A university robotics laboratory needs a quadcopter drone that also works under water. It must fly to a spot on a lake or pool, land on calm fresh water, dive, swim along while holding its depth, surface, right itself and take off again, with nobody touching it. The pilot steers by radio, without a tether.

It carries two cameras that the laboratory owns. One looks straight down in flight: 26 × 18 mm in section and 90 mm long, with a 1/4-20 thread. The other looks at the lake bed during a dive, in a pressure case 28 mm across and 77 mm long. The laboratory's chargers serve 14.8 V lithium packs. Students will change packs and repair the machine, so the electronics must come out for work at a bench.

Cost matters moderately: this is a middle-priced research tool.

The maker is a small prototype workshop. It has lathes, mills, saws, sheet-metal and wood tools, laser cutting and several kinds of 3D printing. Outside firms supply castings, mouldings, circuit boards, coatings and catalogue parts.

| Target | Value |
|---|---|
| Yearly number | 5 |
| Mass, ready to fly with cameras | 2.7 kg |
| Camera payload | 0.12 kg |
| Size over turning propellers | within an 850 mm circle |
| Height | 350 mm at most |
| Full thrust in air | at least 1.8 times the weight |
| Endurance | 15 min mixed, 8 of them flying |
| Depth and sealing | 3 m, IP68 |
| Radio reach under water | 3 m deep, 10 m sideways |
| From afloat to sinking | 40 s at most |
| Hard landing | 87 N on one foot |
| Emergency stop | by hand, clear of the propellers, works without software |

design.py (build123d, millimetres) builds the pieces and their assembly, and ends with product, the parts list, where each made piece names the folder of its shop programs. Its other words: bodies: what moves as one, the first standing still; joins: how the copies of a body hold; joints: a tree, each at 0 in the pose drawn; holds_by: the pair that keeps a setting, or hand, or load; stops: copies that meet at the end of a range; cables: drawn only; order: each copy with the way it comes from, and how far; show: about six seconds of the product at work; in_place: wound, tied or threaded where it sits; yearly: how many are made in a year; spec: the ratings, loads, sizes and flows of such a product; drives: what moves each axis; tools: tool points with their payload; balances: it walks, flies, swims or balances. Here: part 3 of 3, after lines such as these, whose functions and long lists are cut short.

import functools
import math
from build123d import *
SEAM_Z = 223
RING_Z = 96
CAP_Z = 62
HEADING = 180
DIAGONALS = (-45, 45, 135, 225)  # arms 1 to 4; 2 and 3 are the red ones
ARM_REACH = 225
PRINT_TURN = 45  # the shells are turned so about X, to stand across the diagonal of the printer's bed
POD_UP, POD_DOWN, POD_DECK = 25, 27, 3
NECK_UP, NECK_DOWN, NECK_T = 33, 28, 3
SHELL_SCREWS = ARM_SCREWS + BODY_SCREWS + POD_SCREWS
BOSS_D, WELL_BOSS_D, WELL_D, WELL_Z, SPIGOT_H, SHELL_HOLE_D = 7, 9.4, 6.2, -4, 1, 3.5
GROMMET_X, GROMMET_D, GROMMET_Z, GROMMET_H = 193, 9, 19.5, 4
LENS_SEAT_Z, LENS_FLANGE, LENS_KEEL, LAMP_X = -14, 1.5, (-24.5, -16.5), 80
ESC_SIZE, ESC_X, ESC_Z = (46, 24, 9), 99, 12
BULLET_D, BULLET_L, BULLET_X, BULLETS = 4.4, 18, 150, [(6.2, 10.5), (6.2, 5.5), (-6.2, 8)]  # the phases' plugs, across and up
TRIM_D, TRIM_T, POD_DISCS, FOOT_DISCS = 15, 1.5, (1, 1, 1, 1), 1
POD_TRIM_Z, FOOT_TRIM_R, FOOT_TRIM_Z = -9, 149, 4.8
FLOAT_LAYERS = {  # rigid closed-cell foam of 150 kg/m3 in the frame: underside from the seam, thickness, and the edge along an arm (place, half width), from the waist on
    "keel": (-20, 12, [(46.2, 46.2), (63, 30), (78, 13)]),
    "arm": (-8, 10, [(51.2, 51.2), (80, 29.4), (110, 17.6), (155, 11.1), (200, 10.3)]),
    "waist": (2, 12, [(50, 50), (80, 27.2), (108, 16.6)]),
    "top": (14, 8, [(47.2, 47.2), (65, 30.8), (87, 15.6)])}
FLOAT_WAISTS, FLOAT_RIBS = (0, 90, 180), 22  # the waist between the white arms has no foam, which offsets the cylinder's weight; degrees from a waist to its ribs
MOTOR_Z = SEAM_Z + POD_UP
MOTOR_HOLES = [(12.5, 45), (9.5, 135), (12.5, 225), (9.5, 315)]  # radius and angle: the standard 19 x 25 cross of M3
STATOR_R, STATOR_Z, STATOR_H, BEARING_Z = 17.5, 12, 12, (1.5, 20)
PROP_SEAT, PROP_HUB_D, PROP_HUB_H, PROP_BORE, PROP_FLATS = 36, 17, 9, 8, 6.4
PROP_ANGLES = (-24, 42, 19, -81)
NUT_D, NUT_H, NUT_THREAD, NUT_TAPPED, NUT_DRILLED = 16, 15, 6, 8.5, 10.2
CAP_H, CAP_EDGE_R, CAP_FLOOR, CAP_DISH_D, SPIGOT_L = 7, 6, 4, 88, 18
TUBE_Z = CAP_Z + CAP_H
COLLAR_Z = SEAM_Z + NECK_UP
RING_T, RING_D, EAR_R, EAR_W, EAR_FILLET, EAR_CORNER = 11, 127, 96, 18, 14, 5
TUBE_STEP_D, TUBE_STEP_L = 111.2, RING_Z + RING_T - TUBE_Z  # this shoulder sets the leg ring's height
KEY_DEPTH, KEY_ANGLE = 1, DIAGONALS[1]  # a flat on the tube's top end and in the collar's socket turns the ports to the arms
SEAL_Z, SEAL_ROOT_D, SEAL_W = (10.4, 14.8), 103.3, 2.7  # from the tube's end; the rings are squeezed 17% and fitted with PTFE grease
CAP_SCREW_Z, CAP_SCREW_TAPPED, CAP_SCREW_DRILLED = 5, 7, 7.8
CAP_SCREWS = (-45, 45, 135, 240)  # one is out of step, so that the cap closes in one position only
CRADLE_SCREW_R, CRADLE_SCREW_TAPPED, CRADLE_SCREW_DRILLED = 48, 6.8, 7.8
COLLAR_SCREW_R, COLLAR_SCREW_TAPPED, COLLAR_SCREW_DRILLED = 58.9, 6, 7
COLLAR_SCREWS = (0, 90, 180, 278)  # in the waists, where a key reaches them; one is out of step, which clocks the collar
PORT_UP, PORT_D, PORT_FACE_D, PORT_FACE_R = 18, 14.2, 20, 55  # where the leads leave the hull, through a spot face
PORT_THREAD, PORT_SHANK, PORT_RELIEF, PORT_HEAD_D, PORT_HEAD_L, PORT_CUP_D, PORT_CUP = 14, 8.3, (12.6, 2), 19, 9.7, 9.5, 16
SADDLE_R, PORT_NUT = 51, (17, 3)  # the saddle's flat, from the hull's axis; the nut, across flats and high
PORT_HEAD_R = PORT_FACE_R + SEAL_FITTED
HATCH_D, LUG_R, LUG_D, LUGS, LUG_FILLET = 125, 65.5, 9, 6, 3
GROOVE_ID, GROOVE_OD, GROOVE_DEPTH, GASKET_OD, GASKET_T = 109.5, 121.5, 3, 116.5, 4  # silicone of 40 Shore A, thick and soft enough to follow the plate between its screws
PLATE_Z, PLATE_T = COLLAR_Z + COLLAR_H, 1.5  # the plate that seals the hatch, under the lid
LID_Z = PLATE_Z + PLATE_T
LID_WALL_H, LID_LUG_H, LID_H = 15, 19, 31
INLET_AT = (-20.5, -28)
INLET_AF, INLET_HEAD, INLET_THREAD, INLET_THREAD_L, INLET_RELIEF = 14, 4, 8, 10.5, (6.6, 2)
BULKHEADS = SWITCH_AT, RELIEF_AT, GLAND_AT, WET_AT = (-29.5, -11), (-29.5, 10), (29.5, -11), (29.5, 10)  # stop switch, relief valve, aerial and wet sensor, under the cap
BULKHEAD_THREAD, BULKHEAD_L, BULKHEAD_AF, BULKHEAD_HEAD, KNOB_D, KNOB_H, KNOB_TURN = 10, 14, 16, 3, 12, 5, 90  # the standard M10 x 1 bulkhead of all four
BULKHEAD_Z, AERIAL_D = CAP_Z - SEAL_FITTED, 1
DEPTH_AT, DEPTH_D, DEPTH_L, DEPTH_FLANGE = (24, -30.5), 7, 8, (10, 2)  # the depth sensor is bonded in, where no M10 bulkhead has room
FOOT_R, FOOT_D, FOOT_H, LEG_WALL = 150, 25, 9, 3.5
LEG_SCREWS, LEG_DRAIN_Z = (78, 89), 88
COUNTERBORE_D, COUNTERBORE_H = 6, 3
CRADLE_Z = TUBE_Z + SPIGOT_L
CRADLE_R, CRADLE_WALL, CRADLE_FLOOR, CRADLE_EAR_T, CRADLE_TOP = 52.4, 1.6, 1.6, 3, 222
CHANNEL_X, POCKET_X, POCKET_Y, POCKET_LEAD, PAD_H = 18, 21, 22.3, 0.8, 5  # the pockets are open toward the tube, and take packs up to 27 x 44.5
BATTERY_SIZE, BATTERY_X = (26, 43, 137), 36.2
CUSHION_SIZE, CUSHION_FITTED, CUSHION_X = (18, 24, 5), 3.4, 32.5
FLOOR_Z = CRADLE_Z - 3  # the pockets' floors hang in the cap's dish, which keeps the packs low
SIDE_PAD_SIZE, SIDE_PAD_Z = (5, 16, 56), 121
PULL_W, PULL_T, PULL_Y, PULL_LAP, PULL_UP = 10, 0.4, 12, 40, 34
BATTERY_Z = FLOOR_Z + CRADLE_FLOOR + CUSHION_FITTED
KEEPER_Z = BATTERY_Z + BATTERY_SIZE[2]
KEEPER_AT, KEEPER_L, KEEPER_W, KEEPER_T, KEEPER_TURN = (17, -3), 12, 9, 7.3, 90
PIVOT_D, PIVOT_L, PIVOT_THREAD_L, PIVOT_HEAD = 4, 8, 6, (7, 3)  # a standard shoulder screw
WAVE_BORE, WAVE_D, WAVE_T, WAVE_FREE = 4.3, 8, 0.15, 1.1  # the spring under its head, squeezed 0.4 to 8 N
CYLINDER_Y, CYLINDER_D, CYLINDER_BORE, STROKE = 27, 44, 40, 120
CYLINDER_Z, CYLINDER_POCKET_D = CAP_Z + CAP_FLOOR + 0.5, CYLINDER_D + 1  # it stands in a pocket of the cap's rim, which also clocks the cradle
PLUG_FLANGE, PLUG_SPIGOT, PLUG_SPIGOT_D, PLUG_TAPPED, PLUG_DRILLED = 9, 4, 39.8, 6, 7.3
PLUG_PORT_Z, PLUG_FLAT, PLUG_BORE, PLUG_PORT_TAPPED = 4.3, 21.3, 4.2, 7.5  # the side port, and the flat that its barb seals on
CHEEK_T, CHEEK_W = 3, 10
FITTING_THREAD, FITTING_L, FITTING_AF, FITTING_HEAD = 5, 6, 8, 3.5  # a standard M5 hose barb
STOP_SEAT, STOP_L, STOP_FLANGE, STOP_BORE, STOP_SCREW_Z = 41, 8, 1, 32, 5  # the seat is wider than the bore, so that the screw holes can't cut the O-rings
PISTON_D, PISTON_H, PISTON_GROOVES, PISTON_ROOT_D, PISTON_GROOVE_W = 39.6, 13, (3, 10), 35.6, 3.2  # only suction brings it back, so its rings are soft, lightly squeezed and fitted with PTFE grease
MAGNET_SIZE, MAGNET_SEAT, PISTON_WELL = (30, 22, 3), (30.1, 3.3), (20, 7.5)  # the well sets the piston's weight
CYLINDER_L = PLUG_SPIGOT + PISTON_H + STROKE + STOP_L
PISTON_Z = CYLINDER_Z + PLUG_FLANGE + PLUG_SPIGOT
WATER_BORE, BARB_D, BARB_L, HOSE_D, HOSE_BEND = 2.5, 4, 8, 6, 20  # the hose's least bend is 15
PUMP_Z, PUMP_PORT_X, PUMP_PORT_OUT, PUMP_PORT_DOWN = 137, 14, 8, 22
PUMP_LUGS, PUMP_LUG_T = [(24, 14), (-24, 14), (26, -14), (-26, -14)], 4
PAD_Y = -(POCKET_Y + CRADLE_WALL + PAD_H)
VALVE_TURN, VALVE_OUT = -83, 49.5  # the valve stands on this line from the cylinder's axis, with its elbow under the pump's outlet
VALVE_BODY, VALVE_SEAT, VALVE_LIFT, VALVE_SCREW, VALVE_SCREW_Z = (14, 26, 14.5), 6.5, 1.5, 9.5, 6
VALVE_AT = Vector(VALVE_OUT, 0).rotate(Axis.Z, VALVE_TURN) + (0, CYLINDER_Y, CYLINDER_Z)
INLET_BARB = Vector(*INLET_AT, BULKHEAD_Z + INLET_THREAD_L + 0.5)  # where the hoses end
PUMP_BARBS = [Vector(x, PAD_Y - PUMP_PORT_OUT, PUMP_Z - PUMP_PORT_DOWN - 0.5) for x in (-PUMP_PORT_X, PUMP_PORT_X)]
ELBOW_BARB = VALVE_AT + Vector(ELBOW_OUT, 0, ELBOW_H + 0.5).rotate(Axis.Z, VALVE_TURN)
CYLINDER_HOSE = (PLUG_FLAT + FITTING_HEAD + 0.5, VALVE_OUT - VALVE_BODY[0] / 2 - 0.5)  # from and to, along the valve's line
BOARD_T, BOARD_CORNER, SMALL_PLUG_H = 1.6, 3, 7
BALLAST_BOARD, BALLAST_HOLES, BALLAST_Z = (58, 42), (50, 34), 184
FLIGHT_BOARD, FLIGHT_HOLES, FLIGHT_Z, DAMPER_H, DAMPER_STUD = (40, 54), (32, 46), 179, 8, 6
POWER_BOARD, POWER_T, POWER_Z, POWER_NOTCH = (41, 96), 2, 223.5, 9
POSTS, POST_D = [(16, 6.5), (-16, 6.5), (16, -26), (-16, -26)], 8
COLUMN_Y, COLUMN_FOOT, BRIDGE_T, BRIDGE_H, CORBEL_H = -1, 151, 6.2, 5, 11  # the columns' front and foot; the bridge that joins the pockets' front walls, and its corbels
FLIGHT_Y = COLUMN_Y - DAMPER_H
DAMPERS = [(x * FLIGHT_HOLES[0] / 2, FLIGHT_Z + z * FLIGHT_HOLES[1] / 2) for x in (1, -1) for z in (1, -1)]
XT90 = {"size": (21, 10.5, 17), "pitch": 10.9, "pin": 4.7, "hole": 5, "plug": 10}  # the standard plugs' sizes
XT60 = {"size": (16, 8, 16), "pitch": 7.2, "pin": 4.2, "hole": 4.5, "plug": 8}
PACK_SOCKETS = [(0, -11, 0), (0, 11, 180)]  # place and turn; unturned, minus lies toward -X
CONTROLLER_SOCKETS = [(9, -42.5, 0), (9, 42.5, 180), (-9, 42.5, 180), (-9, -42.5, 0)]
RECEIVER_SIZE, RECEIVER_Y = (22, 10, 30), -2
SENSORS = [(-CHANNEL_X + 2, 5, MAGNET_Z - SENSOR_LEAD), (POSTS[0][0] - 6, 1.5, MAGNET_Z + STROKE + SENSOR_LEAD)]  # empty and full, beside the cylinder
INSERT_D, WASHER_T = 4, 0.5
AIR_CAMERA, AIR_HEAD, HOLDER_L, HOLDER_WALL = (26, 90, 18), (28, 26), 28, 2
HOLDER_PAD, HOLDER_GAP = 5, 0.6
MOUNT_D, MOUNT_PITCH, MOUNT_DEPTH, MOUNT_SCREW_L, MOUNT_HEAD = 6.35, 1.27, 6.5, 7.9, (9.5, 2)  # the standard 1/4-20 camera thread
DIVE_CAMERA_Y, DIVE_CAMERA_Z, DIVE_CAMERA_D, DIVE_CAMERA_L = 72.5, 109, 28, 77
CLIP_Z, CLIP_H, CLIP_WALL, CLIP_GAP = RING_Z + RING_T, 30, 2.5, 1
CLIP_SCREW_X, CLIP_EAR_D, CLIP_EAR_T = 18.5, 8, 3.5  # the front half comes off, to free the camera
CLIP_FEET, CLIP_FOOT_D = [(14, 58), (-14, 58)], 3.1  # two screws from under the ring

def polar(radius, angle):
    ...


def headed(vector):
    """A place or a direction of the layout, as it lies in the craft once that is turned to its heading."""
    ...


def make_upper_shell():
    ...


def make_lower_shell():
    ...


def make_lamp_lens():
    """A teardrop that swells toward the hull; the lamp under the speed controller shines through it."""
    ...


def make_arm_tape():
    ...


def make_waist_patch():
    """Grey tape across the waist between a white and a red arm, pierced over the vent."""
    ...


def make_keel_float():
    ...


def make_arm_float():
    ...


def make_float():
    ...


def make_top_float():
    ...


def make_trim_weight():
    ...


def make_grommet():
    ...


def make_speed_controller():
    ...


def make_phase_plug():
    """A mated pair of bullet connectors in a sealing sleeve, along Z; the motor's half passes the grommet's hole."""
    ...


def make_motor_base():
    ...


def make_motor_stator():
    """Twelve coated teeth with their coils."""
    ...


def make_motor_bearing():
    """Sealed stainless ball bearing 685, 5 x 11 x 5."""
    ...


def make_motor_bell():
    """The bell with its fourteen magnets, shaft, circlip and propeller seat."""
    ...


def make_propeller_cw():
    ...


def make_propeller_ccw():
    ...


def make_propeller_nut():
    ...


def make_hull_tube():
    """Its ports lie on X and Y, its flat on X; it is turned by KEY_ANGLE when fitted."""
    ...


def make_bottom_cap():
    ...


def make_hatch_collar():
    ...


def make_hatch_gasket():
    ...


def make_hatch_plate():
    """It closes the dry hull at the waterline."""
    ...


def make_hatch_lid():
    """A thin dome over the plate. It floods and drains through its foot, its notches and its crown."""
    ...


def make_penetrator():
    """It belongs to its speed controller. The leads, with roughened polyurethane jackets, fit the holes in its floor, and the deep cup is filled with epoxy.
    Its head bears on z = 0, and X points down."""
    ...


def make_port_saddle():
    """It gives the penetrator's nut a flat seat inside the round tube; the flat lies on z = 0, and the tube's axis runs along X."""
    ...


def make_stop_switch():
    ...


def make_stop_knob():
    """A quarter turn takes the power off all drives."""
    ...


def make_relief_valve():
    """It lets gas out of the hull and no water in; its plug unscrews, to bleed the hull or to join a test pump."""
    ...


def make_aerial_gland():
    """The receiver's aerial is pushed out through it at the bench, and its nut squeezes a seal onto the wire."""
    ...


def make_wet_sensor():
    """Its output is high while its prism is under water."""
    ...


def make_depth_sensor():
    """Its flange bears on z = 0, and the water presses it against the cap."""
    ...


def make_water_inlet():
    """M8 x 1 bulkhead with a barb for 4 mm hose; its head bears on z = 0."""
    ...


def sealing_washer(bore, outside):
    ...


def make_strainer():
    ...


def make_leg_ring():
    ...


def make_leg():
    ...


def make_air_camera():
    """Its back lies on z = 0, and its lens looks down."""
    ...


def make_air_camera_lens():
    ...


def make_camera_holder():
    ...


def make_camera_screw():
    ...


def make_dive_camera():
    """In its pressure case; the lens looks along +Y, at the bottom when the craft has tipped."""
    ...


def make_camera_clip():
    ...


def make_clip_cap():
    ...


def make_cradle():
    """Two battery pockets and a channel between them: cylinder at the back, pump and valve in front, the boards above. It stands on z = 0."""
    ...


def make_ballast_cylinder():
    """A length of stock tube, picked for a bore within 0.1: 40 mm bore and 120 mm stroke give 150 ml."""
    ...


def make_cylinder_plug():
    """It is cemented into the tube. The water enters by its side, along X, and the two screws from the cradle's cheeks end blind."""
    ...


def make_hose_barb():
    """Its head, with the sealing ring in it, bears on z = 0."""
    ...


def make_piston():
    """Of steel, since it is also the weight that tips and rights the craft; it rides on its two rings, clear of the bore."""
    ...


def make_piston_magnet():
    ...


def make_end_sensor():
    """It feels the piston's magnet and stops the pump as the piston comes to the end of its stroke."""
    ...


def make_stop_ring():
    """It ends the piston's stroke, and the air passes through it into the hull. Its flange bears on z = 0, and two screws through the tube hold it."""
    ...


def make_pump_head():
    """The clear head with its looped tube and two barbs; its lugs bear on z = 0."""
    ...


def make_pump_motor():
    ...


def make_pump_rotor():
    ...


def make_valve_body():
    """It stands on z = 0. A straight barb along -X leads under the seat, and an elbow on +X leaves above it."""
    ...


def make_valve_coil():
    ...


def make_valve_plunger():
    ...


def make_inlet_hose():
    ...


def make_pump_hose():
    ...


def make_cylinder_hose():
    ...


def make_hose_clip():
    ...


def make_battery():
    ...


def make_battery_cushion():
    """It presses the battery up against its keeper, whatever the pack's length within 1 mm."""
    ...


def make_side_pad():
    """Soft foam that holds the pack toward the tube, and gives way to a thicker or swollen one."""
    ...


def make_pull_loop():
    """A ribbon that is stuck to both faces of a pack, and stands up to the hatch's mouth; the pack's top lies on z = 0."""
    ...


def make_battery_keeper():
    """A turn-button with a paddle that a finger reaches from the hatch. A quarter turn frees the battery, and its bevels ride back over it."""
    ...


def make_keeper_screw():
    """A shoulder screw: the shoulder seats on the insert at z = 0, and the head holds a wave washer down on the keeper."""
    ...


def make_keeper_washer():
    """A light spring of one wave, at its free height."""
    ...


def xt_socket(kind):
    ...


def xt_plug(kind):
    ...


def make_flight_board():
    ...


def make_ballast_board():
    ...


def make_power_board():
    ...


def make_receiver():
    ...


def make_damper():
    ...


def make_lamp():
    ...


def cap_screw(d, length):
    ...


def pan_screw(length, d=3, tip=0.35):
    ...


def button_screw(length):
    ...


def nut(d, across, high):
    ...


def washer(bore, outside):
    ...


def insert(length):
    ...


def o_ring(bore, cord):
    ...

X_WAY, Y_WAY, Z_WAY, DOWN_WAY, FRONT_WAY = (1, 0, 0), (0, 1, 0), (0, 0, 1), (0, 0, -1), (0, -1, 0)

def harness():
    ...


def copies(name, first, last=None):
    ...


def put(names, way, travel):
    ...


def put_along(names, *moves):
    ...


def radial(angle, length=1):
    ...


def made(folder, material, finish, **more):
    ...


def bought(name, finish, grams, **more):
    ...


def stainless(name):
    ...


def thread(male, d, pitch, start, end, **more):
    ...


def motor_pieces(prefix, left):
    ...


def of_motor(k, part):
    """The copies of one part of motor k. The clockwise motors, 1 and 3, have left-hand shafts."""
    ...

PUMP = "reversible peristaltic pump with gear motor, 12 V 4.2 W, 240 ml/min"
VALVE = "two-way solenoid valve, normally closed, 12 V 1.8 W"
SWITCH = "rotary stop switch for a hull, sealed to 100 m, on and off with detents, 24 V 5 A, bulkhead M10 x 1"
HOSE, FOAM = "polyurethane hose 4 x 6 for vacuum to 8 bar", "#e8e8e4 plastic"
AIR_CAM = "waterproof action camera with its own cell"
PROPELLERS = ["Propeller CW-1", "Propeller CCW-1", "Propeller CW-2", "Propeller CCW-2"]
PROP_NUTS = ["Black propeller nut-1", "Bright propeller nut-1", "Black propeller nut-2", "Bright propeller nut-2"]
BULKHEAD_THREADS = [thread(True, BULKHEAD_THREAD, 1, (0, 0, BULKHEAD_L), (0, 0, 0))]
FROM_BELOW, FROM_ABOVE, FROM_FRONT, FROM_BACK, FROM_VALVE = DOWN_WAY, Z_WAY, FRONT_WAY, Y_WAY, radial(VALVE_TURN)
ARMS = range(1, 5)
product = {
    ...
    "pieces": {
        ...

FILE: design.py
        "Black propeller nut": made("propeller_nut_left", "aluminium 6061-T6", "black", threads=[thread(False, NUT_THREAD, 1, (0, 0, 0), (0, 0, NUT_TAPPED), left=True)]),
        "Bright propeller nut": made("propeller_nut", "aluminium 6061-T6", "aluminium", threads=[thread(False, NUT_THREAD, 1, (0, 0, 0), (0, 0, NUT_TAPPED))]),
        "Cradle": made("cradle", "PA12", "#e8e4d0 plastic"),
        "Trim weight": made("trim_weight", "stainless steel 316", "stainless steel"),
        "Ballast cylinder": made("ballast_cylinder", "PC", "clear"),
        "Cylinder plug": made("cylinder_plug", "PC", "clear"),
        "Piston": made("piston", "stainless steel 316", "stainless steel"),
        "Stop ring": made("stop_ring", "acetal (POM)", "white plastic"),
        "Battery keeper": made("battery_keeper", "PA12", "#e8e4d0 plastic"),
        "Power board": made("power_board", "FR4", "green"),
        "Flight board": made("flight_board", "FR4", "green"),
        "Ballast board": made("ballast_board", "FR4", "green"),
        "Camera holder": made("camera_holder", "PA12", "black plastic"),
        "Camera clip": made("camera_clip", "PA12", "black plastic"),
        "Clip cap": made("clip_cap", "PA12", "black plastic"),
        **motor_pieces("Motor", left=False),
        **motor_pieces("Left-hand motor", left=True),
        "Propeller CW": bought("carbon fibre propeller 12 x 3.8 inch, clockwise", "#1c1e1e plastic", 17),
        "Propeller CCW": bought("carbon fibre propeller 12 x 3.8 inch, anticlockwise", "#1c1e1e plastic", 17),
        "Speed controller": bought("potted waterproof brushless speed controller 14.8 V 50 A, with a socket for a 20 mA lamp", "#1f3f8f paint", 30),
        "Phase plug": bought("3.5 mm gold bullet plug and socket in a sealing sleeve of rubber, 60 A", "black rubber", 1.2),
        "Grommet": bought("rubber grommet 9 x 6", "black rubber", 0.3, material="rubber EPDM"),
        "Arm tape": bought("red vinyl tape 0.3 mm", "#a80f1a plastic", 6, flexible=True),
        "Waist patch": bought("grey cloth tape 32 x 30, 0.3 mm", "#6a6e6c plastic", 0.3, flexible=True),
        "Pump head": bought(PUMP, "clear", 18),
        "Pump motor": bought(PUMP, "zinc steel", 62),
        "Pump rotor": bought(PUMP, "white plastic", 5),
        "Valve body": bought(VALVE, "stainless steel", 22),
        "Valve coil": bought(VALVE, "black plastic", 28),
        "Valve plunger": bought(VALVE, "stainless steel", 3),
        "Inlet hose": bought(f"{HOSE}, 45 long", "#e6e6dc rubber", 0.9, material="TPU", tube=HOSE_D),
        "Pump hose": bought(f"{HOSE}, 38 long", "#e6e6dc rubber", 0.7, material="TPU", tube=HOSE_D),
        "Cylinder hose": bought(f"{HOSE}, 17 long", "#e6e6dc rubber", 0.3, material="TPU", tube=HOSE_D),
        "Hose clip": bought("stainless ear clip for 6 mm hose", "stainless steel", 0.3, flexible=True),
        "Inlet seal": bought("EPDM sealing washer 8 x 14 x 1", "black rubber", 0.1, material="rubber EPDM"),
        "Port seal": bought("EPDM sealing washer 14 x 19 x 1", "black rubber", 0.15, material="rubber EPDM"),
        "Bulkhead seal": bought("EPDM sealing washer 10 x 16 x 1", "black rubber", 0.15, material="rubber EPDM"),
        "Hose barb": bought("stainless hose barb M5 for 4 mm hose, with its sealing ring", "stainless steel", 2.2, threads=[thread(True, FITTING_THREAD, 0.8, (0, 0, FITTING_L), (0, 0, 0))]),
        "Relief valve": bought("pressure relief valve for a hull, opens at 0.5 bar, aluminium, bulkhead M10 x 1", "blue", 5, threads=BULKHEAD_THREADS),
        "Aerial gland": bought("compression gland with a reducing seal for cable 0.8 to 1.5 mm, sealed to 100 m, aluminium, bulkhead M10 x 1", "black", 5, threads=BULKHEAD_THREADS),
        "Wet sensor": bought("optical liquid level sensor, 5 V 15 mA, high when wet, 7 bar, bulkhead M10 x 1", "black plastic", 3, threads=BULKHEAD_THREADS),
        "Depth sensor": bought("gel-filled water pressure sensor MS5837-30BA, 3.3 V, I2C, potted in a flanged sleeve of 7 mm", "black plastic", 0.8),
        "Stop switch": bought(SWITCH, "black", 5, threads=BULKHEAD_THREADS),
        "Stop knob": bought(SWITCH, "red plastic", 1),
        "Piston magnet": bought("nickel-plated neodymium ring magnet 30 x 22 x 3", "nickel", 7.3),
        "End sensor": bought("miniature magnetic reed sensor 4 x 4 x 10, closes at 3 to 4 mT, 30 V 0.1 A", "black plastic", 0.6),
        "Strainer": bought("stainless mesh filter disc 9 mm", "stainless steel", 0.2),
        "Battery": bought("lithium polymer pack 4S 14.8 V 3600 mAh 25C with protection and thermistor", "#202024 plastic", 350),
        "Battery cushion": bought("self-adhesive closed-cell foam pad 18 x 24 x 5", "black rubber", 0.3, material="foam"),
        "Side pad": bought("self-adhesive soft foam strip 16 x 56 x 5", "black rubber", 0.4, material="foam"),
        "Pull loop": bought("self-adhesive polyester ribbon 10 x 0.4, 165 long", "red plastic", 0.7, flexible=True),
        "Battery socket": bought("XT90 board socket, 90 A", "yellow plastic", 7),
        "Battery plug": bought("XT90 cable plug, 90 A", "yellow plastic", 7),
        "Controller socket": bought("XT60 board socket, 60 A", "yellow plastic", 3.5),
        "Controller plug": bought("XT60 cable plug, 60 A", "yellow plastic", 3.5),
        "Receiver": bought("72 MHz six-channel radio receiver, 5 V", "#303848 plastic", 10),
        "Damper": bought("rubber vibration mount 7 x 8, M3 x 6 stud and M3 hole", "black rubber", 1.2,
                         threads=[thread(True, 3, 0.5, (0, 0, -DAMPER_STUD), (0, 0, 0)), thread(False, 3, 0.5, (0, 0, DAMPER_H), (0, 0, DAMPER_H - 4.2))]),
        "Lamp": {"bought": "LED 3", "finish": "blue plastic"},
        "Air camera": bought(AIR_CAM, "#16255c plastic", 48, threads=[thread(False, MOUNT_D, MOUNT_PITCH, (0, 0, -AIR_CAMERA[2]), (0, 0, MOUNT_DEPTH - AIR_CAMERA[2]))]),
        "Air camera lens": bought(AIR_CAM, "white plastic", 2),
        "Camera screw": bought("stainless camera screw 1/4-20 x 5/16", "stainless steel", 3, threads=[thread(True, MOUNT_D, MOUNT_PITCH, (0, 0, -MOUNT_SCREW_L), (0, 0, 0))]),
        "Dive camera": bought("underwater camera in a pressure case, with its own cell", "#dcdcd8 plastic", 70),
        "Cap O-ring": {"bought": "ORING 103x2", "material": "silicone", "finish": "#dfe6e6 rubber"},
        "Piston O-ring": bought("O-ring 35 x 2.5, NBR of 50 Shore A", "black rubber", 0.7, material="rubber NBR"),
        # Screws in metal threads are bought with a nylon locking patch, since a liquid locker would craze the hull; their names leave it out
        "Shell screw": stainless("TAPPING 2.9x13"),
        "Clip screw": stainless("TAPPING 2.9x19"),
        "Cap screw M2.5x8": stainless("ISO4762 M2.5x8"),
        "Cap screw M3x8": stainless("ISO4762 M3x8"),
        "Cap screw M3x14": stainless("ISO4762 M3x14"),
        "Pan screw M3x5": stainless("ISO7045 M3x5"),
        "Pan screw M3x8": stainless("ISO7045 M3x8"),
        "Pan screw M3x10": stainless("ISO7045 M3x10"),
        "Hatch screw": stainless("ISO7045 M3x25"),
        "Hull screw": stainless("ISO7380 M3x8"),
        "Stop ring screw": stainless("ISO7380 M3x8"),
        "Foot screw": stainless("ISO7380 M3x5"),
        "Valve screw": stainless("ISO7045 M3x20"),
        "Keeper screw": bought("stainless shoulder screw 4 x 8, M3 x 6", "stainless steel", 2, threads=[thread(True, 3, 0.5, (0, 0, -PIVOT_THREAD_L), (0, 0, 0))]),
        "Keeper washer": bought("light stainless wave spring washer 4.3 x 8 x 0.15, free height 1.1, 19 N a mm", "stainless steel", 0.05, flexible=True),
        "Wave washer": stainless("DIN137 M3"),
        "Nut M8": stainless("ISO4035 M8x1"),
        "Nut M10": stainless("ISO4035 M10x1"),
        "Port nut": bought("aluminium panel nut M14 x 1, 17 across flats, 3 high", "aluminium", 0.8, threads=[thread(False, PORT_THREAD, 1, (0, 0, 0), (0, 0, PORT_NUT[1]))]),
        "Long insert": {"bought": "INSERT M3x6"},
        "Short insert": {"bought": "INSERT M3x4"},
    },
    "bodies": {
        "frame": ["Upper shell-1"],
        **{f"rotor {k}": [*of_motor(k, "bell"), PROPELLERS[k - 1], PROP_NUTS[k - 1]] for k in ARMS},
        "pump rotor": ["Pump rotor-1"],
        "plunger": ["Valve plunger-1"],
        "piston": ["Piston-1", "Piston magnet-1", *copies("Piston O-ring", 1, 2)],
        "stop knob": ["Stop knob-1"],
        **{f"keeper {k}": [f"Battery keeper-{k}"] for k in (1, 2)},
    },
    "joins": [
        # Glue is epoxy, but for speed controllers, lamps and floats (silicone), receiver and end sensors (foam tape), the cylinder's plug (cement), and what is self-adhesive
        ["Hull tube-1", "Hatch collar-1", "glue"], ["Leg ring-1", "Hull tube-1", "glue"], ["Camera holder-1", "Bottom cap-1", "glue"], ["Depth sensor-1", "Bottom cap-1", "glue"], ["Strainer-1", "Water inlet-1", "glue"],
        ["Cylinder plug-1", "Ballast cylinder-1", "glue"], ["Piston magnet-1", "Piston-1", "glue"], ["Camera clip-1", "Dive camera-1", "clamp"],
        *[join for k in ARMS for join in (
            [f"Speed controller-{k}", "Upper shell-1", "glue"], [f"Grommet-{k}", "Upper shell-1", "snap"],
            [f"Lamp lens-{k}", "Lower shell-1", "glue"], [f"Lamp-{k}", f"Speed controller-{k}", "glue"],
            [f"Keel float-{k}", "Lower shell-1", "glue"], [f"Arm float-{k}", f"Keel float-{k}", "glue"])],
        *[join for k in range(1, len(FLOAT_WAISTS) + 1) for join in ([f"Top float-{k}", "Upper shell-1", "glue"], [f"Float-{k}", f"Top float-{k}", "glue"])],
        *[[f"Arm tape-{k}", f"{half} shell-1", "glue"] for k in (1, 2) for half in ("Upper", "Lower")],
        *[[name, "Upper shell-1", "glue"] for name in copies("Waist patch", 1, 2)],
        *[[name, "Cradle-1", "glue"] for name in ["Receiver-1", *copies("End sensor", 1, 2), *copies("Battery cushion", 1, 2), *copies("Side pad", 1, 2)]],
        *[[f"Pull loop-{k}", f"Battery-{k}", "glue"] for k in (1, 2)],
        # The inserts are knurled and melted in with an iron
        *[[name, "Hatch collar-1", "press"] for name in copies("Long insert", 1, 6)],
        *[[name, f"Leg-{k}", "press"] for k in ARMS for name in copies("Long insert", 5 + 2 * k, 6 + 2 * k) + copies("Short insert", 8 + k)],
        *[[name, "Lower shell-1", "press"] for name in copies("Long insert", 15, 18)],
        *[[name, "Cradle-1", "press"] for name in copies("Long insert", 19, 30) + copies("Short insert", 1, 8)],
        *[[name, "Camera clip-1", "press"] for name in copies("Short insert", 13, 14)],
        *[[name, "Power board-1", "solder"] for name in copies("Battery socket", 1, 2) + copies("Controller socket", 1, 4)],
        *[[name, "Upper shell-1", "snap"] for name in copies("Phase plug", 1, 12)],
        # The plugs hold by their sprung contacts, and the hoses are stretched over barbs; both pull off by hand
        *[[f"Battery plug-{k}", f"Battery socket-{k}", "press"] for k in (1, 2)],
        *[[f"Controller plug-{k}", f"Controller socket-{k}", "press"] for k in ARMS],
        *[[f"{hose_name} hose-1", barbed, "press"] for hose_name, ends in (("Inlet", ("Water inlet-1", "Pump head-1")), ("Pump", ("Pump head-1", "Valve body-1")),
                                                                          ("Cylinder", ("Valve body-1", "Hose barb-1"))) for barbed in ends],
        *[[f"Hose clip-{k + 1}", f"{('Inlet', 'Pump', 'Cylinder')[k // 2]} hose-1", "clamp"] for k in range(6)],
    ],
    "joints": [
        *[{"name": f"rotor {k}", "type": "hinge", "on": "frame", "moves": f"rotor {k}", "at": headed((*polar(ARM_REACH, DIAGONALS[k - 1]), MOTOR_Z + STATOR_Z)), "axis": [0, 0, 1]} for k in ARMS],
        {"name": "pump", "type": "hinge", "on": "frame", "moves": "pump rotor", "at": headed((0, PAD_Y, PUMP_Z)), "axis": headed(FROM_FRONT)},
        {"name": "valve", "type": "slide", "on": "frame", "moves": "plunger", "at": headed(VALVE_AT + (0, 0, VALVE_SEAT + 11)), "axis": [0, 0, 1], "range": [0, VALVE_LIFT]},
        {"name": "piston", "type": "slide", "on": "frame", "moves": "piston", "at": headed((0, CYLINDER_Y, PISTON_Z + PISTON_H / 2)), "axis": [0, 0, 1], "range": [0, STROKE], "holds_by": "load"},
        {"name": "stop", "type": "hinge", "on": "frame", "moves": "stop knob", "at": headed((*SWITCH_AT, CAP_Z)), "axis": [0, 0, 1], "range": [0, KNOB_TURN], "holds_by": ["Stop switch-1", "Stop knob-1"]},
        *[{"name": f"keeper {k}", "type": "hinge", "on": "frame", "moves": f"keeper {k}", "at": headed((side * KEEPER_AT[0], KEEPER_AT[1], KEEPER_Z + KEEPER_T / 2)), "axis": [0, 0, -side],
           "range": [0, KEEPER_TURN], "holds_by": [f"Keeper washer-{k}", f"Battery keeper-{k}"]} for k, side in ((1, 1), (2, -1))],
    ],
    "stops": [
        {"joint": "piston", "at": 0, "between": ["Piston-1", "Cylinder plug-1"]}, {"joint": "piston", "at": STROKE, "between": ["Piston-1", "Stop ring-1"]},
        {"joint": "valve", "at": 0, "between": ["Valve plunger-1", "Valve body-1"]}, {"joint": "valve", "at": VALVE_LIFT, "between": ["Valve plunger-1", "Valve body-1"]},
        *[{"joint": f"keeper {k}", "at": at, "between": [f"Battery keeper-{k}", "Cradle-1"]} for k in (1, 2) for at in (0, KEEPER_TURN)],
    ],
    # 650 rpm/V gives 0.0147 N m an ampere: 0.58 at the 40 A limit. At 7,500 rpm and 0.3 N m the four rotors lift about 63 N, twice the weight;
    # it hovers at 5,200 rpm. In water, 815 times as dense, a rotor pushes 12 N at 230 rpm and 0.23 N m. There the flight board holds it to 250 rpm (0.27 N m, 18 A, 14 N):
    # only while the pilot's switch says water and the wet sensor agrees. The pump moves 4 ml a second, against 0.1 bar of seal friction, and 0.3 after a long rest.
    "drives": [
        *[{"joint": f"rotor {k}", "by": of_motor(k, "stator") + of_motor(k, "bell"), "rated": 0.3, "peak": 0.58, "speed": 45000} for k in ARMS],
        {"joint": "pump", "by": ["Pump motor-1", "Pump rotor-1"], "rated": 0.05, "peak": 0.07, "speed": 2400},
        {"joint": "valve", "by": ["Valve body-1", "Valve plunger-1"], "rated": 2, "peak": 3, "speed": 75},
    ],
    "tools": [{"on": "Camera holder-1", "at": [0, 0, CAP_Z - AIR_CAMERA[2] / 2], "payload_kg": 0.12}],
    "balances": True,
    "cables": harness(),
    "order": [
        {"put": ["Upper shell-1"]},
        {"group": "collar", "steps": [{"put": ["Hatch collar-1"]}, put(copies("Long insert", 1, 6), FROM_ABOVE, 10)]},
        put("@collar", FROM_ABOVE, 20),
        put(copies("Cap screw M2.5x8", 1, 4), FROM_BELOW, 45),
        *[put([name for part in ("base", "stator", "bearing", "bell") for name in of_motor(k, part)], FROM_ABOVE, 20) for k in ARMS],
        put(copies("Wave washer", 1, 16), FROM_BELOW, 40), put(copies("Cap screw M3x8", 1, 16), FROM_BELOW, 40),
        put(copies("Grommet", 1, 4), FROM_ABOVE, 15), *[put(copies(name, 1, len(FLOAT_WAISTS)), FROM_BELOW, 30) for name in ("Top float", "Float")],
        put("Hull tube-1", FROM_BELOW, 60),
        *[step for k, angle in zip(ARMS, DIAGONALS) for step in (
            {"group": f"port {k}", "steps": [{"put": [f"Penetrator-{k}"]}, put(f"Port seal-{k}", radial(angle, -1), 10)]},
            put_along(f"@port {k}", radial(angle, 9), (0, 0, -35)), put(f"Port saddle-{k}", radial(angle, -1), 10), put(f"Port nut-{k}", radial(angle, -1), 10))],
        put(copies("Speed controller", 1, 4), FROM_BELOW, 30), put(copies("Lamp", 1, 4), FROM_BELOW, 10), put(copies("Phase plug", 1, 12), FROM_BELOW, 20),
        {"group": "lower frame", "steps": [{"put": ["Lower shell-1"]}, put(copies("Lamp lens", 1, 4), FROM_ABOVE, 40), put(copies("Long insert", 15, 18), FROM_BELOW, 30),
                                           put(copies("Keel float", 1, 4), FROM_ABOVE, 30), put(copies("Arm float", 1, 4), FROM_ABOVE, 20)]},
        put("@lower frame", FROM_BELOW, 170),
        put(copies("Shell screw", 1, 4 * len(SHELL_SCREWS)), FROM_BELOW, 45),
        {"put": copies("Arm tape", 1, 2), "in_place": "wound"}, put("Waist patch-1", X_WAY, 10), put("Waist patch-2", (-1, 0, 0), 10),
        put("Leg ring-1", FROM_BELOW, 50),  # a fixture that pins into the holes of the cap's screws turns it to the arms while the epoxy sets
        {"group": "cylinder", "steps": [
            {"put": ["Ballast cylinder-1"]}, put("Cylinder plug-1", FROM_BELOW, 10),
            {"group": "piston", "steps": [{"put": ["Piston-1"]}, put("Piston magnet-1", FROM_ABOVE, 10), put("Piston O-ring-1", FROM_BELOW, 10), put("Piston O-ring-2", FROM_ABOVE, 10)]},
            put("@piston", FROM_ABOVE, 150), put("Stop ring-1", FROM_ABOVE, 12), put("Stop ring screw-1", FROM_VALVE, 12), put("Stop ring screw-2", radial(VALVE_TURN, -1), 12)]},
        {"group": "cap", "steps": [
            {"put": ["Bottom cap-1"]}, put("Cap O-ring-1", FROM_ABOVE, 15), put("Cap O-ring-2", FROM_ABOVE, 10),
            {"group": "inlet", "steps": [{"put": ["Water inlet-1"]}, put("Strainer-1", FROM_BELOW, 5), put("Inlet seal-1", FROM_ABOVE, 25)]},
            put("@inlet", FROM_BELOW, 25), put("Nut M8-1", FROM_ABOVE, 25), put(copies("Bulkhead seal", 1, 4), FROM_BELOW, 5),
            put(["Stop switch-1", "Stop knob-1"], FROM_BELOW, 20), put(["Relief valve-1", "Aerial gland-1", "Wet sensor-1"], FROM_BELOW, 20),
            put(copies("Nut M10", 1, 4), FROM_ABOVE, 25), put("Depth sensor-1", FROM_BELOW, 12), put("Camera holder-1", FROM_BELOW, 10)]},
        {"group": "power", "steps": [{"put": ["Power board-1"]}, put(copies("Battery socket", 1, 2) + copies("Controller socket", 1, 4), FROM_ABOVE, 10)]},
        {"group": "ballast", "steps": [
            {"put": ["Cradle-1"]}, put(copies("Long insert", 19, 24), FROM_ABOVE, 35), put(copies("Long insert", 25, 28), FROM_FRONT, 40), put(copies("Short insert", 1, 8), FROM_FRONT, 20),
            put(copies("Long insert", 29, 30), FROM_VALVE, 15),
            *[put([f"Battery cushion-{k}", f"Side pad-{k}"], (side, 0, 0), 35) for k, side in ((1, 1), (2, -1))], put("End sensor-1", X_WAY, 10), put("End sensor-2", FROM_FRONT, 15),
            put("@cylinder", FROM_ABOVE, 180), put("Pan screw M3x8-1", radial(VALVE_TURN + 90), 15), put("Pan screw M3x8-2", radial(VALVE_TURN - 90), 15),
            put("Hose barb-1", FROM_VALVE, 40), put("Cylinder hose-1", FROM_VALVE, 30), {"put": copies("Hose clip", 5, 6), "in_place": "opened"},
            put(["Valve body-1", "Valve coil-1", "Valve plunger-1"], FROM_VALVE, 40), put(copies("Valve screw", 1, 2), FROM_VALVE, 25),
            # The risers are too short to bend in between two fixed barbs: the pump is lowered into one, and the cap's inlet rises into the other. Their clips are slid on first and then crimped
            put("Pump hose-1", FROM_ABOVE, 15), put_along(["Pump head-1", "Pump motor-1", "Pump rotor-1"], (0, 0, BARB_L), (0, -50, 0)), put(copies("Pan screw M3x8", 3, 6), FROM_FRONT, 25),
            put("Receiver-1", FROM_FRONT, 45), put(copies("Damper", 1, 4), FROM_FRONT, 10), put_along("Flight board-1", (0, -2, 0), (0, 0, 95)), put(copies("Pan screw M3x5", 5, 8), FROM_FRONT, 30),
            put("Ballast board-1", FROM_FRONT, 25), put(copies("Pan screw M3x5", 1, 4), FROM_FRONT, 25),
            put("@power", FROM_ABOVE, 20), put(copies("Pan screw M3x8", 7, 10), FROM_ABOVE, 25),
            {"put": copies("Hose clip", 3, 4), "in_place": "opened"}, put("Inlet hose-1", FROM_BELOW, 15),
            put("@cap", FROM_BELOW, 30), put(copies("Cap screw M3x8", 17, 20), FROM_ABOVE, 180),
            {"put": copies("Hose clip", 1, 2), "in_place": "opened"}]},
        put("@ballast", FROM_BELOW, 210),
        *[put(f"Hull screw-{k}", radial(angle), 15) for k, angle in enumerate(CAP_SCREWS, 1)],
        put(copies("Controller plug", 1, 4), FROM_ABOVE, 15),
        *[step for k in ARMS for step in (
            {"group": f"leg {k}", "steps": [{"put": [f"Leg-{k}"]}, put(copies("Long insert", 5 + 2 * k, 6 + 2 * k), FROM_ABOVE, 10), put(f"Short insert-{8 + k}", FROM_BELOW, 15)]},
            put(f"@leg {k}", FROM_BELOW, 20), put(copies("Cap screw M3x14", 2 * k - 1, 2 * k), FROM_ABOVE, 20))],
        {"group": "clip", "steps": [{"put": ["Camera clip-1"]}, put(copies("Short insert", 13, 14), FROM_BACK, 10)]},
        put("@clip", FROM_BACK, 20), put(copies("Clip screw", 1, 2), FROM_BELOW, 55),
        put("Dive camera-1", FROM_BACK, 30), put("Clip cap-1", FROM_BACK, 25), put(copies("Cap screw M3x8", 21, 22), FROM_BACK, 25),
        put(["Air camera-1", "Air camera lens-1"], FROM_FRONT, 80), put("Camera screw-1", FROM_BELOW, 15),
        *[step for k in (1, 2) for step in (
            {"group": f"pack {k}", "steps": [{"put": [f"Battery-{k}"]}, put(f"Pull loop-{k}", FROM_ABOVE, 45)]}, put(f"@pack {k}", FROM_ABOVE, 200))],
        *[put(copies(name, 1, 2), FROM_ABOVE, 50) for name in ("Battery keeper", "Keeper washer", "Keeper screw")],  # they stay on from then on
        put(copies("Battery plug", 1, 2), FROM_ABOVE, 15),  # with the stop knob at off

        put("Hatch gasket-1", FROM_ABOVE, 10), put("Hatch plate-1", FROM_ABOVE, 10), put("Hatch lid-1", FROM_ABOVE, 35), put(copies("Hatch screw", 1, 6), FROM_ABOVE, 30),
        put(PROPELLERS, FROM_ABOVE, 25), put(PROP_NUTS, FROM_ABOVE, 15),
        *[put(name, FROM_BELOW, 25) for name in copies("Trim weight", 1, sum(POD_DISCS) + 4 * FOOT_DISCS)], put(copies("Pan screw M3x10", 1, 4) + copies("Foot screw", 1, 4), FROM_BELOW, 25),
    ],
    "show": [
        {"move": {f"rotor {k}": (-1) ** k * 1440 for k in ARMS}, "seconds": 1.5, "steady": True},
        {"move": {"valve": VALVE_LIFT}, "seconds": 0.2},
        {"move": {"pump": -1080, "piston": STROKE, **{f"rotor {k}": (-1) ** k * 1800 for k in ARMS}}, "seconds": 1.5, "steady": True},
        {"move": {"valve": 0}, "seconds": 0.2},
        {"move": {f"rotor {k}": (-1) ** k * 2340 for k in ARMS}, "seconds": 1.5, "steady": True},
        {"move": {"valve": VALVE_LIFT}, "seconds": 0.2},
        {"move": {"pump": 0, "piston": 0, **{f"rotor {k}": (-1) ** k * 2880 for k in ARMS}}, "seconds": 1.2, "steady": True},
        {"move": {"valve": 0}, "seconds": 0.2},
    ],
    "spec": {
        "grams": 2700, "volts": 14.8, "ip": 68,
        "flows": [{"of": "water", "bar": 1.5, "in": headed((*INLET_AT, CAP_Z)), "out": headed((0, CYLINDER_Y, PISTON_Z - 1)), "open": {"valve": VALVE_LIFT, "piston": 10}, "shut": {"valve": 0}, "bore": 2}],
        "loads": [*[{"on": of_motor(k, "base")[0], "newtons": 16, "way": [0, 0, 1]} for k in ARMS],  # full thrust
                  {"on": "Leg-1", "newtons": 87, "way": [0, 0, 1], "at": headed((*polar(FOOT_R, DIAGONALS[0]), 0))},  # a landing of 3 g on one foot
                  {"in": "Ballast cylinder-1", "bar": 1.5}, {"in": "Hull tube-1", "bar": 0.5}],  # the pump, should an end sensor fail; the relief valve's setting, which is more than 3 m of water
    },
}

if __name__ == "__main__":
    FLIP = Rot(180, 0, 0)
    seam = Pos(0, 0, SEAM_Z) * Rot(-PRINT_TURN, 0, 0)
    arms = [Rot(0, 0, angle) * Pos(0, 0, SEAM_Z) for angle in DIAGONALS]
    motors = [arm * Pos(ARM_REACH, 0, POD_UP) for arm in arms]
    rotors = [Pos(*polar(ARM_REACH, angle), MOTOR_Z) * Rot(0, 0, turn) for angle, turn in zip(DIAGONALS, PROP_ANGLES)]
    hubs = [rotor * Pos(0, 0, PROP_SEAT) for rotor in rotors]
    lugs = [Pos(*polar(LUG_R, 360 / LUGS * k), PLATE_Z) for k in range(LUGS)]
    leg_holes = [Pos(*polar(r, angle), RING_Z) for angle in DIAGONALS for r in LEG_SCREWS]
    ports = [arm * Pos(PORT_HEAD_R, 0, PORT_UP) * Rot(0, 90, 0) for arm in arms]
    saddles = [arm * Pos(SADDLE_R, 0, PORT_UP) * Rot(0, 90, 0) for arm in arms]
    pod_trims = [arm * Pos(ARM_REACH, 0, POD_TRIM_Z) * FLIP for arm in arms]
    foot_trims = [Pos(*polar(FOOT_TRIM_R, angle), FOOT_TRIM_Z) * FLIP for angle in DIAGONALS]
    stacks = list(zip(pod_trims + foot_trims, POD_DISCS + 4 * (FOOT_DISCS,)))
    inlet = Pos(*INLET_AT, BULKHEAD_Z) * Rot(0, 0, 30)
    bulkheads = switch, relief, gland, wet = [Pos(*at, BULKHEAD_Z) for at in BULKHEADS]
    cylinder, piston = Pos(0, CYLINDER_Y, CYLINDER_Z) * Rot(0, 0, VALVE_TURN), Pos(0, CYLINDER_Y, PISTON_Z)
    valve = cylinder * Pos(VALVE_OUT, 0)
    valve_legs = [valve * Pos(-VALVE_BODY[0] / 2, y, VALVE_SCREW_Z) * Rot(0, 90, 0) for y in (VALVE_SCREW, -VALVE_SCREW)]
    pump = Pos(0, PAD_Y, PUMP_Z) * Rot(90, 0, 0)
    ballast_board = Pos(0, PAD_Y, BALLAST_Z) * Rot(90, 0, 0)
    pump_pads = [pump * Pos(*lug) for lug in PUMP_LUGS]
    board_pads = [ballast_board * at for at in GridLocations(*BALLAST_HOLES, 2, 2)]
    damper_pads = [Pos(x, COLUMN_Y, z) * Rot(90, 0, 0) for x, z in DAMPERS]
    posts = [Pos(x, y, POWER_Z) for x, y in POSTS]
    keepers = [Pos(x * KEEPER_AT[0], KEEPER_AT[1], KEEPER_Z) * Rot(0, 0, 90 - 90 * x) for x in (1, -1)]
    sides = [Rot(0, 0, 0), Rot(0, 0, 180)]
    pack_sockets, controller_sockets = ([Pos(x, y, POWER_Z + POWER_T) * Rot(0, 0, turn) for x, y, turn in sockets] for sockets in (PACK_SOCKETS, CONTROLLER_SOCKETS))
    air_camera = Pos(0, 0, CAP_Z - HOLDER_WALL - HOLDER_GAP)
    clip_ears = [Pos(x, DIVE_CAMERA_Y - CLIP_GAP / 2, CLIP_Z + CLIP_H / 2) * Rot(-90, 0, 0) for x in (CLIP_SCREW_X, -CLIP_SCREW_X)]
    hose_clips = [Pos(INLET_BARB) * Pos(0, 0, 2), *[Pos(at) * Pos(0, 0, -2) * Rot(0, 0, -90) for at in PUMP_BARBS], Pos(ELBOW_BARB) * Pos(0, 0, 2),
                  *[cylinder * Pos(x, 0, PLUG_PORT_Z) * Rot(0, -90, 0) for x in (CYLINDER_HOSE[1] - 2, CYLINDER_HOSE[0] + 2)]]
    layers = {name: Pos(0, 0, SEAM_Z + z) for name, (z, *_) in FLOAT_LAYERS.items()}

    lens, tape, grommet, controller, lamp = make_lamp_lens(), make_arm_tape(), make_grommet(), make_speed_controller(), make_lamp()
    patch, waist_float, top_float, arm_float, keel_float = make_waist_patch(), make_float(), make_top_float(), make_arm_float(), make_keel_float()
    penetrator, saddle, port_seal, port_nut = make_penetrator(), make_port_saddle(), sealing_washer(PORT_THREAD, PORT_HEAD_D), nut(PORT_THREAD, *PORT_NUT)
    base, stator, bearing, bell = make_motor_base(), make_motor_stator(), make_motor_bearing(), make_motor_bell()
    cw, ccw, prop_nut, leg, weight = make_propeller_cw(), make_propeller_ccw(), make_propeller_nut(), make_leg(), make_trim_weight()
    battery, keeper, cushion, side_pad, pull_loop = make_battery(), make_battery_keeper(), make_battery_cushion(), make_side_pad(), make_pull_loop()
    pack_socket, pack_plug, controller_socket, controller_plug = xt_socket(XT90), xt_plug(XT90), xt_socket(XT60), xt_plug(XT60)
    damper, clip, sensor, phase_plug = make_damper(), make_hose_clip(), make_end_sensor(), make_phase_plug()
    shell_screw, clip_screw, collar_screw, cap_8, cap_14 = pan_screw(13, 2.9, 2.3), pan_screw(19, 2.9, 2.3), cap_screw(2.5, 8), cap_screw(3, 8), cap_screw(3, 14)
    pan_5, pan_8, pan_10, hatch_screw, hull_screw, foot_screw = pan_screw(5), pan_screw(8), pan_screw(10), pan_screw(25), button_screw(8), button_screw(5)
    nut_10, bulkhead_seal, wave_washer = nut(BULKHEAD_THREAD, 16, 5), sealing_washer(BULKHEAD_THREAD, BULKHEAD_AF), washer(3.2, 7)
    valve_screw, keeper_screw, keeper_washer = pan_screw(20), make_keeper_screw(), make_keeper_washer()
    long_insert, short_insert, cap_seal, piston_seal = insert(6), insert(4), o_ring(103, 2), o_ring(35, 2.5)

    assembly = Compound(children=[
        seam * make_upper_shell(),  # Upper shell-1
        seam * make_lower_shell(),  # Lower shell-1
        *[arm * Pos(x, y, WELL_Z) * FLIP * shell_screw for arm in arms for x, y in SHELL_SCREWS],  # Shell screw
        *[arm * tape for arm in arms[1:3]],  # Arm tape
        *[side * Pos(0, 0, SEAM_Z) * patch for side in sides],  # Waist patch
        *[arm * lens for arm in arms],  # Lamp lens
        *[arm * Pos(LAMP_X, 0, ESC_Z - ESC_SIZE[2] / 2) * FLIP * lamp for arm in arms],  # Lamp
        *[Rot(0, 0, angle) * layers["waist"] * waist_float for angle in FLOAT_WAISTS],  # Float
        *[Rot(0, 0, angle) * layers["top"] * top_float for angle in FLOAT_WAISTS],  # Top float
        *[Rot(0, 0, angle) * layers["arm"] * arm_float for angle in DIAGONALS],  # Arm float
        *[Rot(0, 0, angle) * layers["keel"] * keel_float for angle in DIAGONALS],  # Keel float
        *[arm * Pos(GROMMET_X, 0, GROMMET_Z) * grommet for arm in arms],  # Grommet
        *[arm * Pos(ESC_X, 0, ESC_Z) * controller for arm in arms],  # Speed controller
        *[arm * Pos(BULLET_X, *at) * Rot(0, 90, 0) * phase_plug for arm in arms for at in BULLETS],  # Phase plug
        *[motor * base for motor in motors[1::2]],  # Motor base
        *[motor * stator for motor in motors[1::2]],  # Motor stator
        *[motor * Pos(0, 0, z) * bearing for motor in motors[1::2] for z in BEARING_Z],  # Motor bearing
        *[rotor * bell for rotor in rotors[1::2]],  # Motor bell
        *[motor * base for motor in motors[::2]],  # Left-hand motor base
        *[motor * stator for motor in motors[::2]],  # Left-hand motor stator
        *[motor * Pos(0, 0, z) * bearing for motor in motors[::2] for z in BEARING_Z],  # Left-hand motor bearing
        *[rotor * bell for rotor in rotors[::2]],  # Left-hand motor bell
        *[motor * Pos(*polar(*hole), -POD_DECK) * FLIP * wave_washer for motor in motors for hole in MOTOR_HOLES],  # Wave washer
        *[motor * Pos(*polar(*hole), -POD_DECK - WASHER_T) * FLIP * cap_8 for motor in motors for hole in MOTOR_HOLES],  # Cap screw M3x8
        *[hub * cw for hub in hubs[::2]],  # Propeller CW
        *[hub * ccw for hub in hubs[1::2]],  # Propeller CCW
        *[hub * Pos(0, 0, PROP_HUB_H) * prop_nut for hub in hubs[::2]],  # Black propeller nut
        *[hub * Pos(0, 0, PROP_HUB_H) * prop_nut for hub in hubs[1::2]],  # Bright propeller nut
        Pos(0, 0, COLLAR_Z) * make_hatch_collar(),  # Hatch collar-1
        *[Pos(*polar(COLLAR_SCREW_R, angle), COLLAR_Z - NECK_T) * FLIP * collar_screw for angle in COLLAR_SCREWS],  # Cap screw M2.5x8
        *[lug * long_insert for lug in lugs],  # Long insert
        Pos(0, 0, PLATE_Z - GROOVE_DEPTH) * make_hatch_gasket(),  # Hatch gasket-1
        Pos(0, 0, PLATE_Z) * make_hatch_plate(),  # Hatch plate-1
        Pos(0, 0, LID_Z) * make_hatch_lid(),  # Hatch lid-1
        *[lug * Pos(0, 0, PLATE_T + LID_LUG_H) * hatch_screw for lug in lugs],  # Hatch screw
        Pos(0, 0, TUBE_Z) * Rot(0, 0, KEY_ANGLE) * make_hull_tube(),  # Hull tube-1
        *[port * penetrator for port in ports],  # Penetrator
        *[port * FLIP * port_seal for port in ports],  # Port seal
        *[at * saddle for at in saddles],  # Port saddle
        *[at * FLIP * port_nut for at in saddles],  # Port nut
        Pos(0, 0, CAP_Z) * make_bottom_cap(),  # Bottom cap-1
        *[Pos(0, 0, TUBE_Z + z) * cap_seal for z in SEAL_Z],  # Cap O-ring
        *[Rot(0, 0, angle) * Pos(TUBE_STEP_D / 2, 0, TUBE_Z + CAP_SCREW_Z) * Rot(0, 90, 0) * hull_screw for angle in CAP_SCREWS],  # Hull screw
        inlet * make_water_inlet(),  # Water inlet-1
        inlet * sealing_washer(INLET_THREAD, INLET_AF),  # Inlet seal-1
        inlet * Pos(0, 0, -INLET_HEAD) * make_strainer(),  # Strainer-1
        Pos(*INLET_AT, CAP_Z + CAP_FLOOR) * nut(INLET_THREAD, 13, 4),  # Nut M8-1
        switch * make_stop_switch(),  # Stop switch-1
        switch * make_stop_knob(),  # Stop knob-1
        relief * make_relief_valve(),  # Relief valve-1
        gland * make_aerial_gland(),  # Aerial gland-1
        wet * make_wet_sensor(),  # Wet sensor-1
        Pos(*DEPTH_AT, CAP_Z) * make_depth_sensor(),  # Depth sensor-1
        *[at * bulkhead_seal for at in bulkheads],  # Bulkhead seal
        *[Pos(*at, CAP_Z + CAP_FLOOR) * nut_10 for at in BULKHEADS],  # Nut M10
        Pos(0, 0, RING_Z) * make_leg_ring(),  # Leg ring-1
        *[Rot(0, 0, angle) * leg for angle in DIAGONALS],  # Leg
        *[hole * long_insert for hole in leg_holes],  # Long insert
        *[hole * Pos(0, 0, RING_T - COUNTERBORE_H) * cap_14 for hole in leg_holes],  # Cap screw M3x14
        *[at * long_insert for at in pod_trims],  # Long insert
        Pos(0, 0, CRADLE_Z) * make_cradle(),  # Cradle-1
        *[Pos(*polar(CRADLE_SCREW_R, angle), CRADLE_Z + CRADLE_EAR_T) * cap_8 for angle in DIAGONALS],  # Cap screw M3x8
        *[at * long_insert for at in posts + keepers + damper_pads + valve_legs],  # Long insert
        *[at * short_insert for at in pump_pads + board_pads + foot_trims + clip_ears],  # Short insert
        *[at * Pos(0, 0, k * TRIM_T) * weight for at, discs in stacks for k in range(discs)],  # Trim weight
        *[at * Pos(0, 0, discs * TRIM_T) * pan_10 for at, discs in stacks[:4]],  # Pan screw M3x10
        *[at * Pos(0, 0, discs * TRIM_T) * foot_screw for at, discs in stacks[4:]],  # Foot screw
        cylinder * make_cylinder_plug(),  # Cylinder plug-1
        cylinder * Pos(PLUG_FLAT, 0, PLUG_PORT_Z) * Rot(0, -90, 0) * Rot(0, 0, 30) * make_hose_barb(),  # Hose barb-1
        *[cylinder * side * Pos(0, CYLINDER_D / 2 + CHEEK_T, PLUG_PORT_Z) * Rot(-90, 0, 0) * pan_8 for side in sides],  # Pan screw M3x8
        cylinder * Pos(0, 0, PLUG_FLANGE) * make_ballast_cylinder(),  # Ballast cylinder-1
        cylinder * Pos(0, 0, PLUG_FLANGE + CYLINDER_L) * make_stop_ring(),  # Stop ring-1
        *[cylinder * side * Pos(CYLINDER_D / 2, 0, PLUG_FLANGE + CYLINDER_L - STOP_SCREW_Z) * Rot(0, 90, 0) * hull_screw for side in sides],  # Stop ring screw
        piston * make_piston(),  # Piston-1
        piston * Pos(0, 0, PISTON_H - MAGNET_SEAT[1]) * make_piston_magnet(),  # Piston magnet-1
        *[piston * Pos(0, 0, z) * piston_seal for z in PISTON_GROOVES],  # Piston O-ring
        *[Pos(*at) * sensor for at in SENSORS],  # End sensor
        valve * make_valve_body(),  # Valve body-1
        valve * make_valve_coil(),  # Valve coil-1
        valve * make_valve_plunger(),  # Valve plunger-1
        *[at * Pos(0, 0, VALVE_BODY[0]) * valve_screw for at in valve_legs],  # Valve screw
        pump * make_pump_head(),  # Pump head-1
        pump * make_pump_motor(),  # Pump motor-1
        pump * make_pump_rotor(),  # Pump rotor-1
        *[pad * Pos(0, 0, PUMP_LUG_T) * pan_8 for pad in pump_pads],  # Pan screw M3x8
        Location() * make_inlet_hose(),  # Inlet hose-1
        Location() * make_pump_hose(),  # Pump hose-1
        cylinder * make_cylinder_hose(),  # Cylinder hose-1
        *[at * clip for at in hose_clips],  # Hose clip
        ballast_board * make_ballast_board(),  # Ballast board-1
        *[pad * Pos(0, 0, BOARD_T) * pan_5 for pad in board_pads],  # Pan screw M3x5
        Pos(0, DIVE_CAMERA_Y, DIVE_CAMERA_Z) * make_dive_camera(),  # Dive camera-1
        Pos(0, DIVE_CAMERA_Y, CLIP_Z) * make_camera_clip(),  # Camera clip-1
        *[Pos(x, y, RING_Z) * FLIP * clip_screw for x, y in CLIP_FEET],  # Clip screw
        Pos(0, DIVE_CAMERA_Y, CLIP_Z) * make_clip_cap(),  # Clip cap-1
        *[ear * Pos(0, 0, CLIP_GAP + CLIP_EAR_T) * cap_8 for ear in clip_ears],  # Cap screw M3x8
        Pos(0, 0, CAP_Z) * make_camera_holder(),  # Camera holder-1
        air_camera * make_air_camera(),  # Air camera-1
        air_camera * Pos(0, (AIR_HEAD[0] - AIR_CAMERA[1]) / 2, -AIR_HEAD[1]) * make_air_camera_lens(),  # Air camera lens-1
        air_camera * Pos(0, 0, MOUNT_HEAD[1] - AIR_CAMERA[2] - HOLDER_PAD) * FLIP * make_camera_screw(),  # Camera screw-1
        Pos(0, 0, POWER_Z) * make_power_board(),  # Power board-1
        *[post * Pos(0, 0, POWER_T) * pan_8 for post in posts],  # Pan screw M3x8
        *[at * pack_socket for at in pack_sockets],  # Battery socket
        *[at * Pos(0, 0, XT90["size"][2]) * pack_plug for at in pack_sockets],  # Battery plug
        *[at * controller_socket for at in controller_sockets],  # Controller socket
        *[at * Pos(0, 0, XT60["size"][2]) * controller_plug for at in controller_sockets],  # Controller plug
        *[pad * damper for pad in damper_pads],  # Damper
        Pos(0, FLIGHT_Y, FLIGHT_Z) * Rot(90, 0, 0) * Rot(0, 0, 180) * make_flight_board(),  # Flight board-1
        *[pad * Pos(0, 0, DAMPER_H + BOARD_T) * pan_5 for pad in damper_pads],  # Pan screw M3x5
        Pos(0, RECEIVER_Y, FLIGHT_Z) * make_receiver(),  # Receiver-1
        *[side * Pos(CUSHION_X, 0, FLOOR_Z + CRADLE_FLOOR) * cushion for side in sides],  # Battery cushion
        *[side * Pos(CHANNEL_X + CRADLE_WALL, 0, SIDE_PAD_Z) * side_pad for side in sides],  # Side pad
        *[side * Pos(BATTERY_X, 0, BATTERY_Z) * battery for side in sides],  # Battery
        *[Pos(x, PULL_Y, KEEPER_Z) * pull_loop for x in (BATTERY_X, -BATTERY_X)],  # Pull loop
        *[at * keeper for at in keepers],  # Battery keeper
        *[at * Pos(0, 0, (KEEPER_T + PIVOT_L - WAVE_FREE) / 2) * keeper_washer for at in keepers],  # Keeper washer
        *[at * keeper_screw for at in keepers],  # Keeper screw
    ]).move(Rot(0, 0, HEADING))
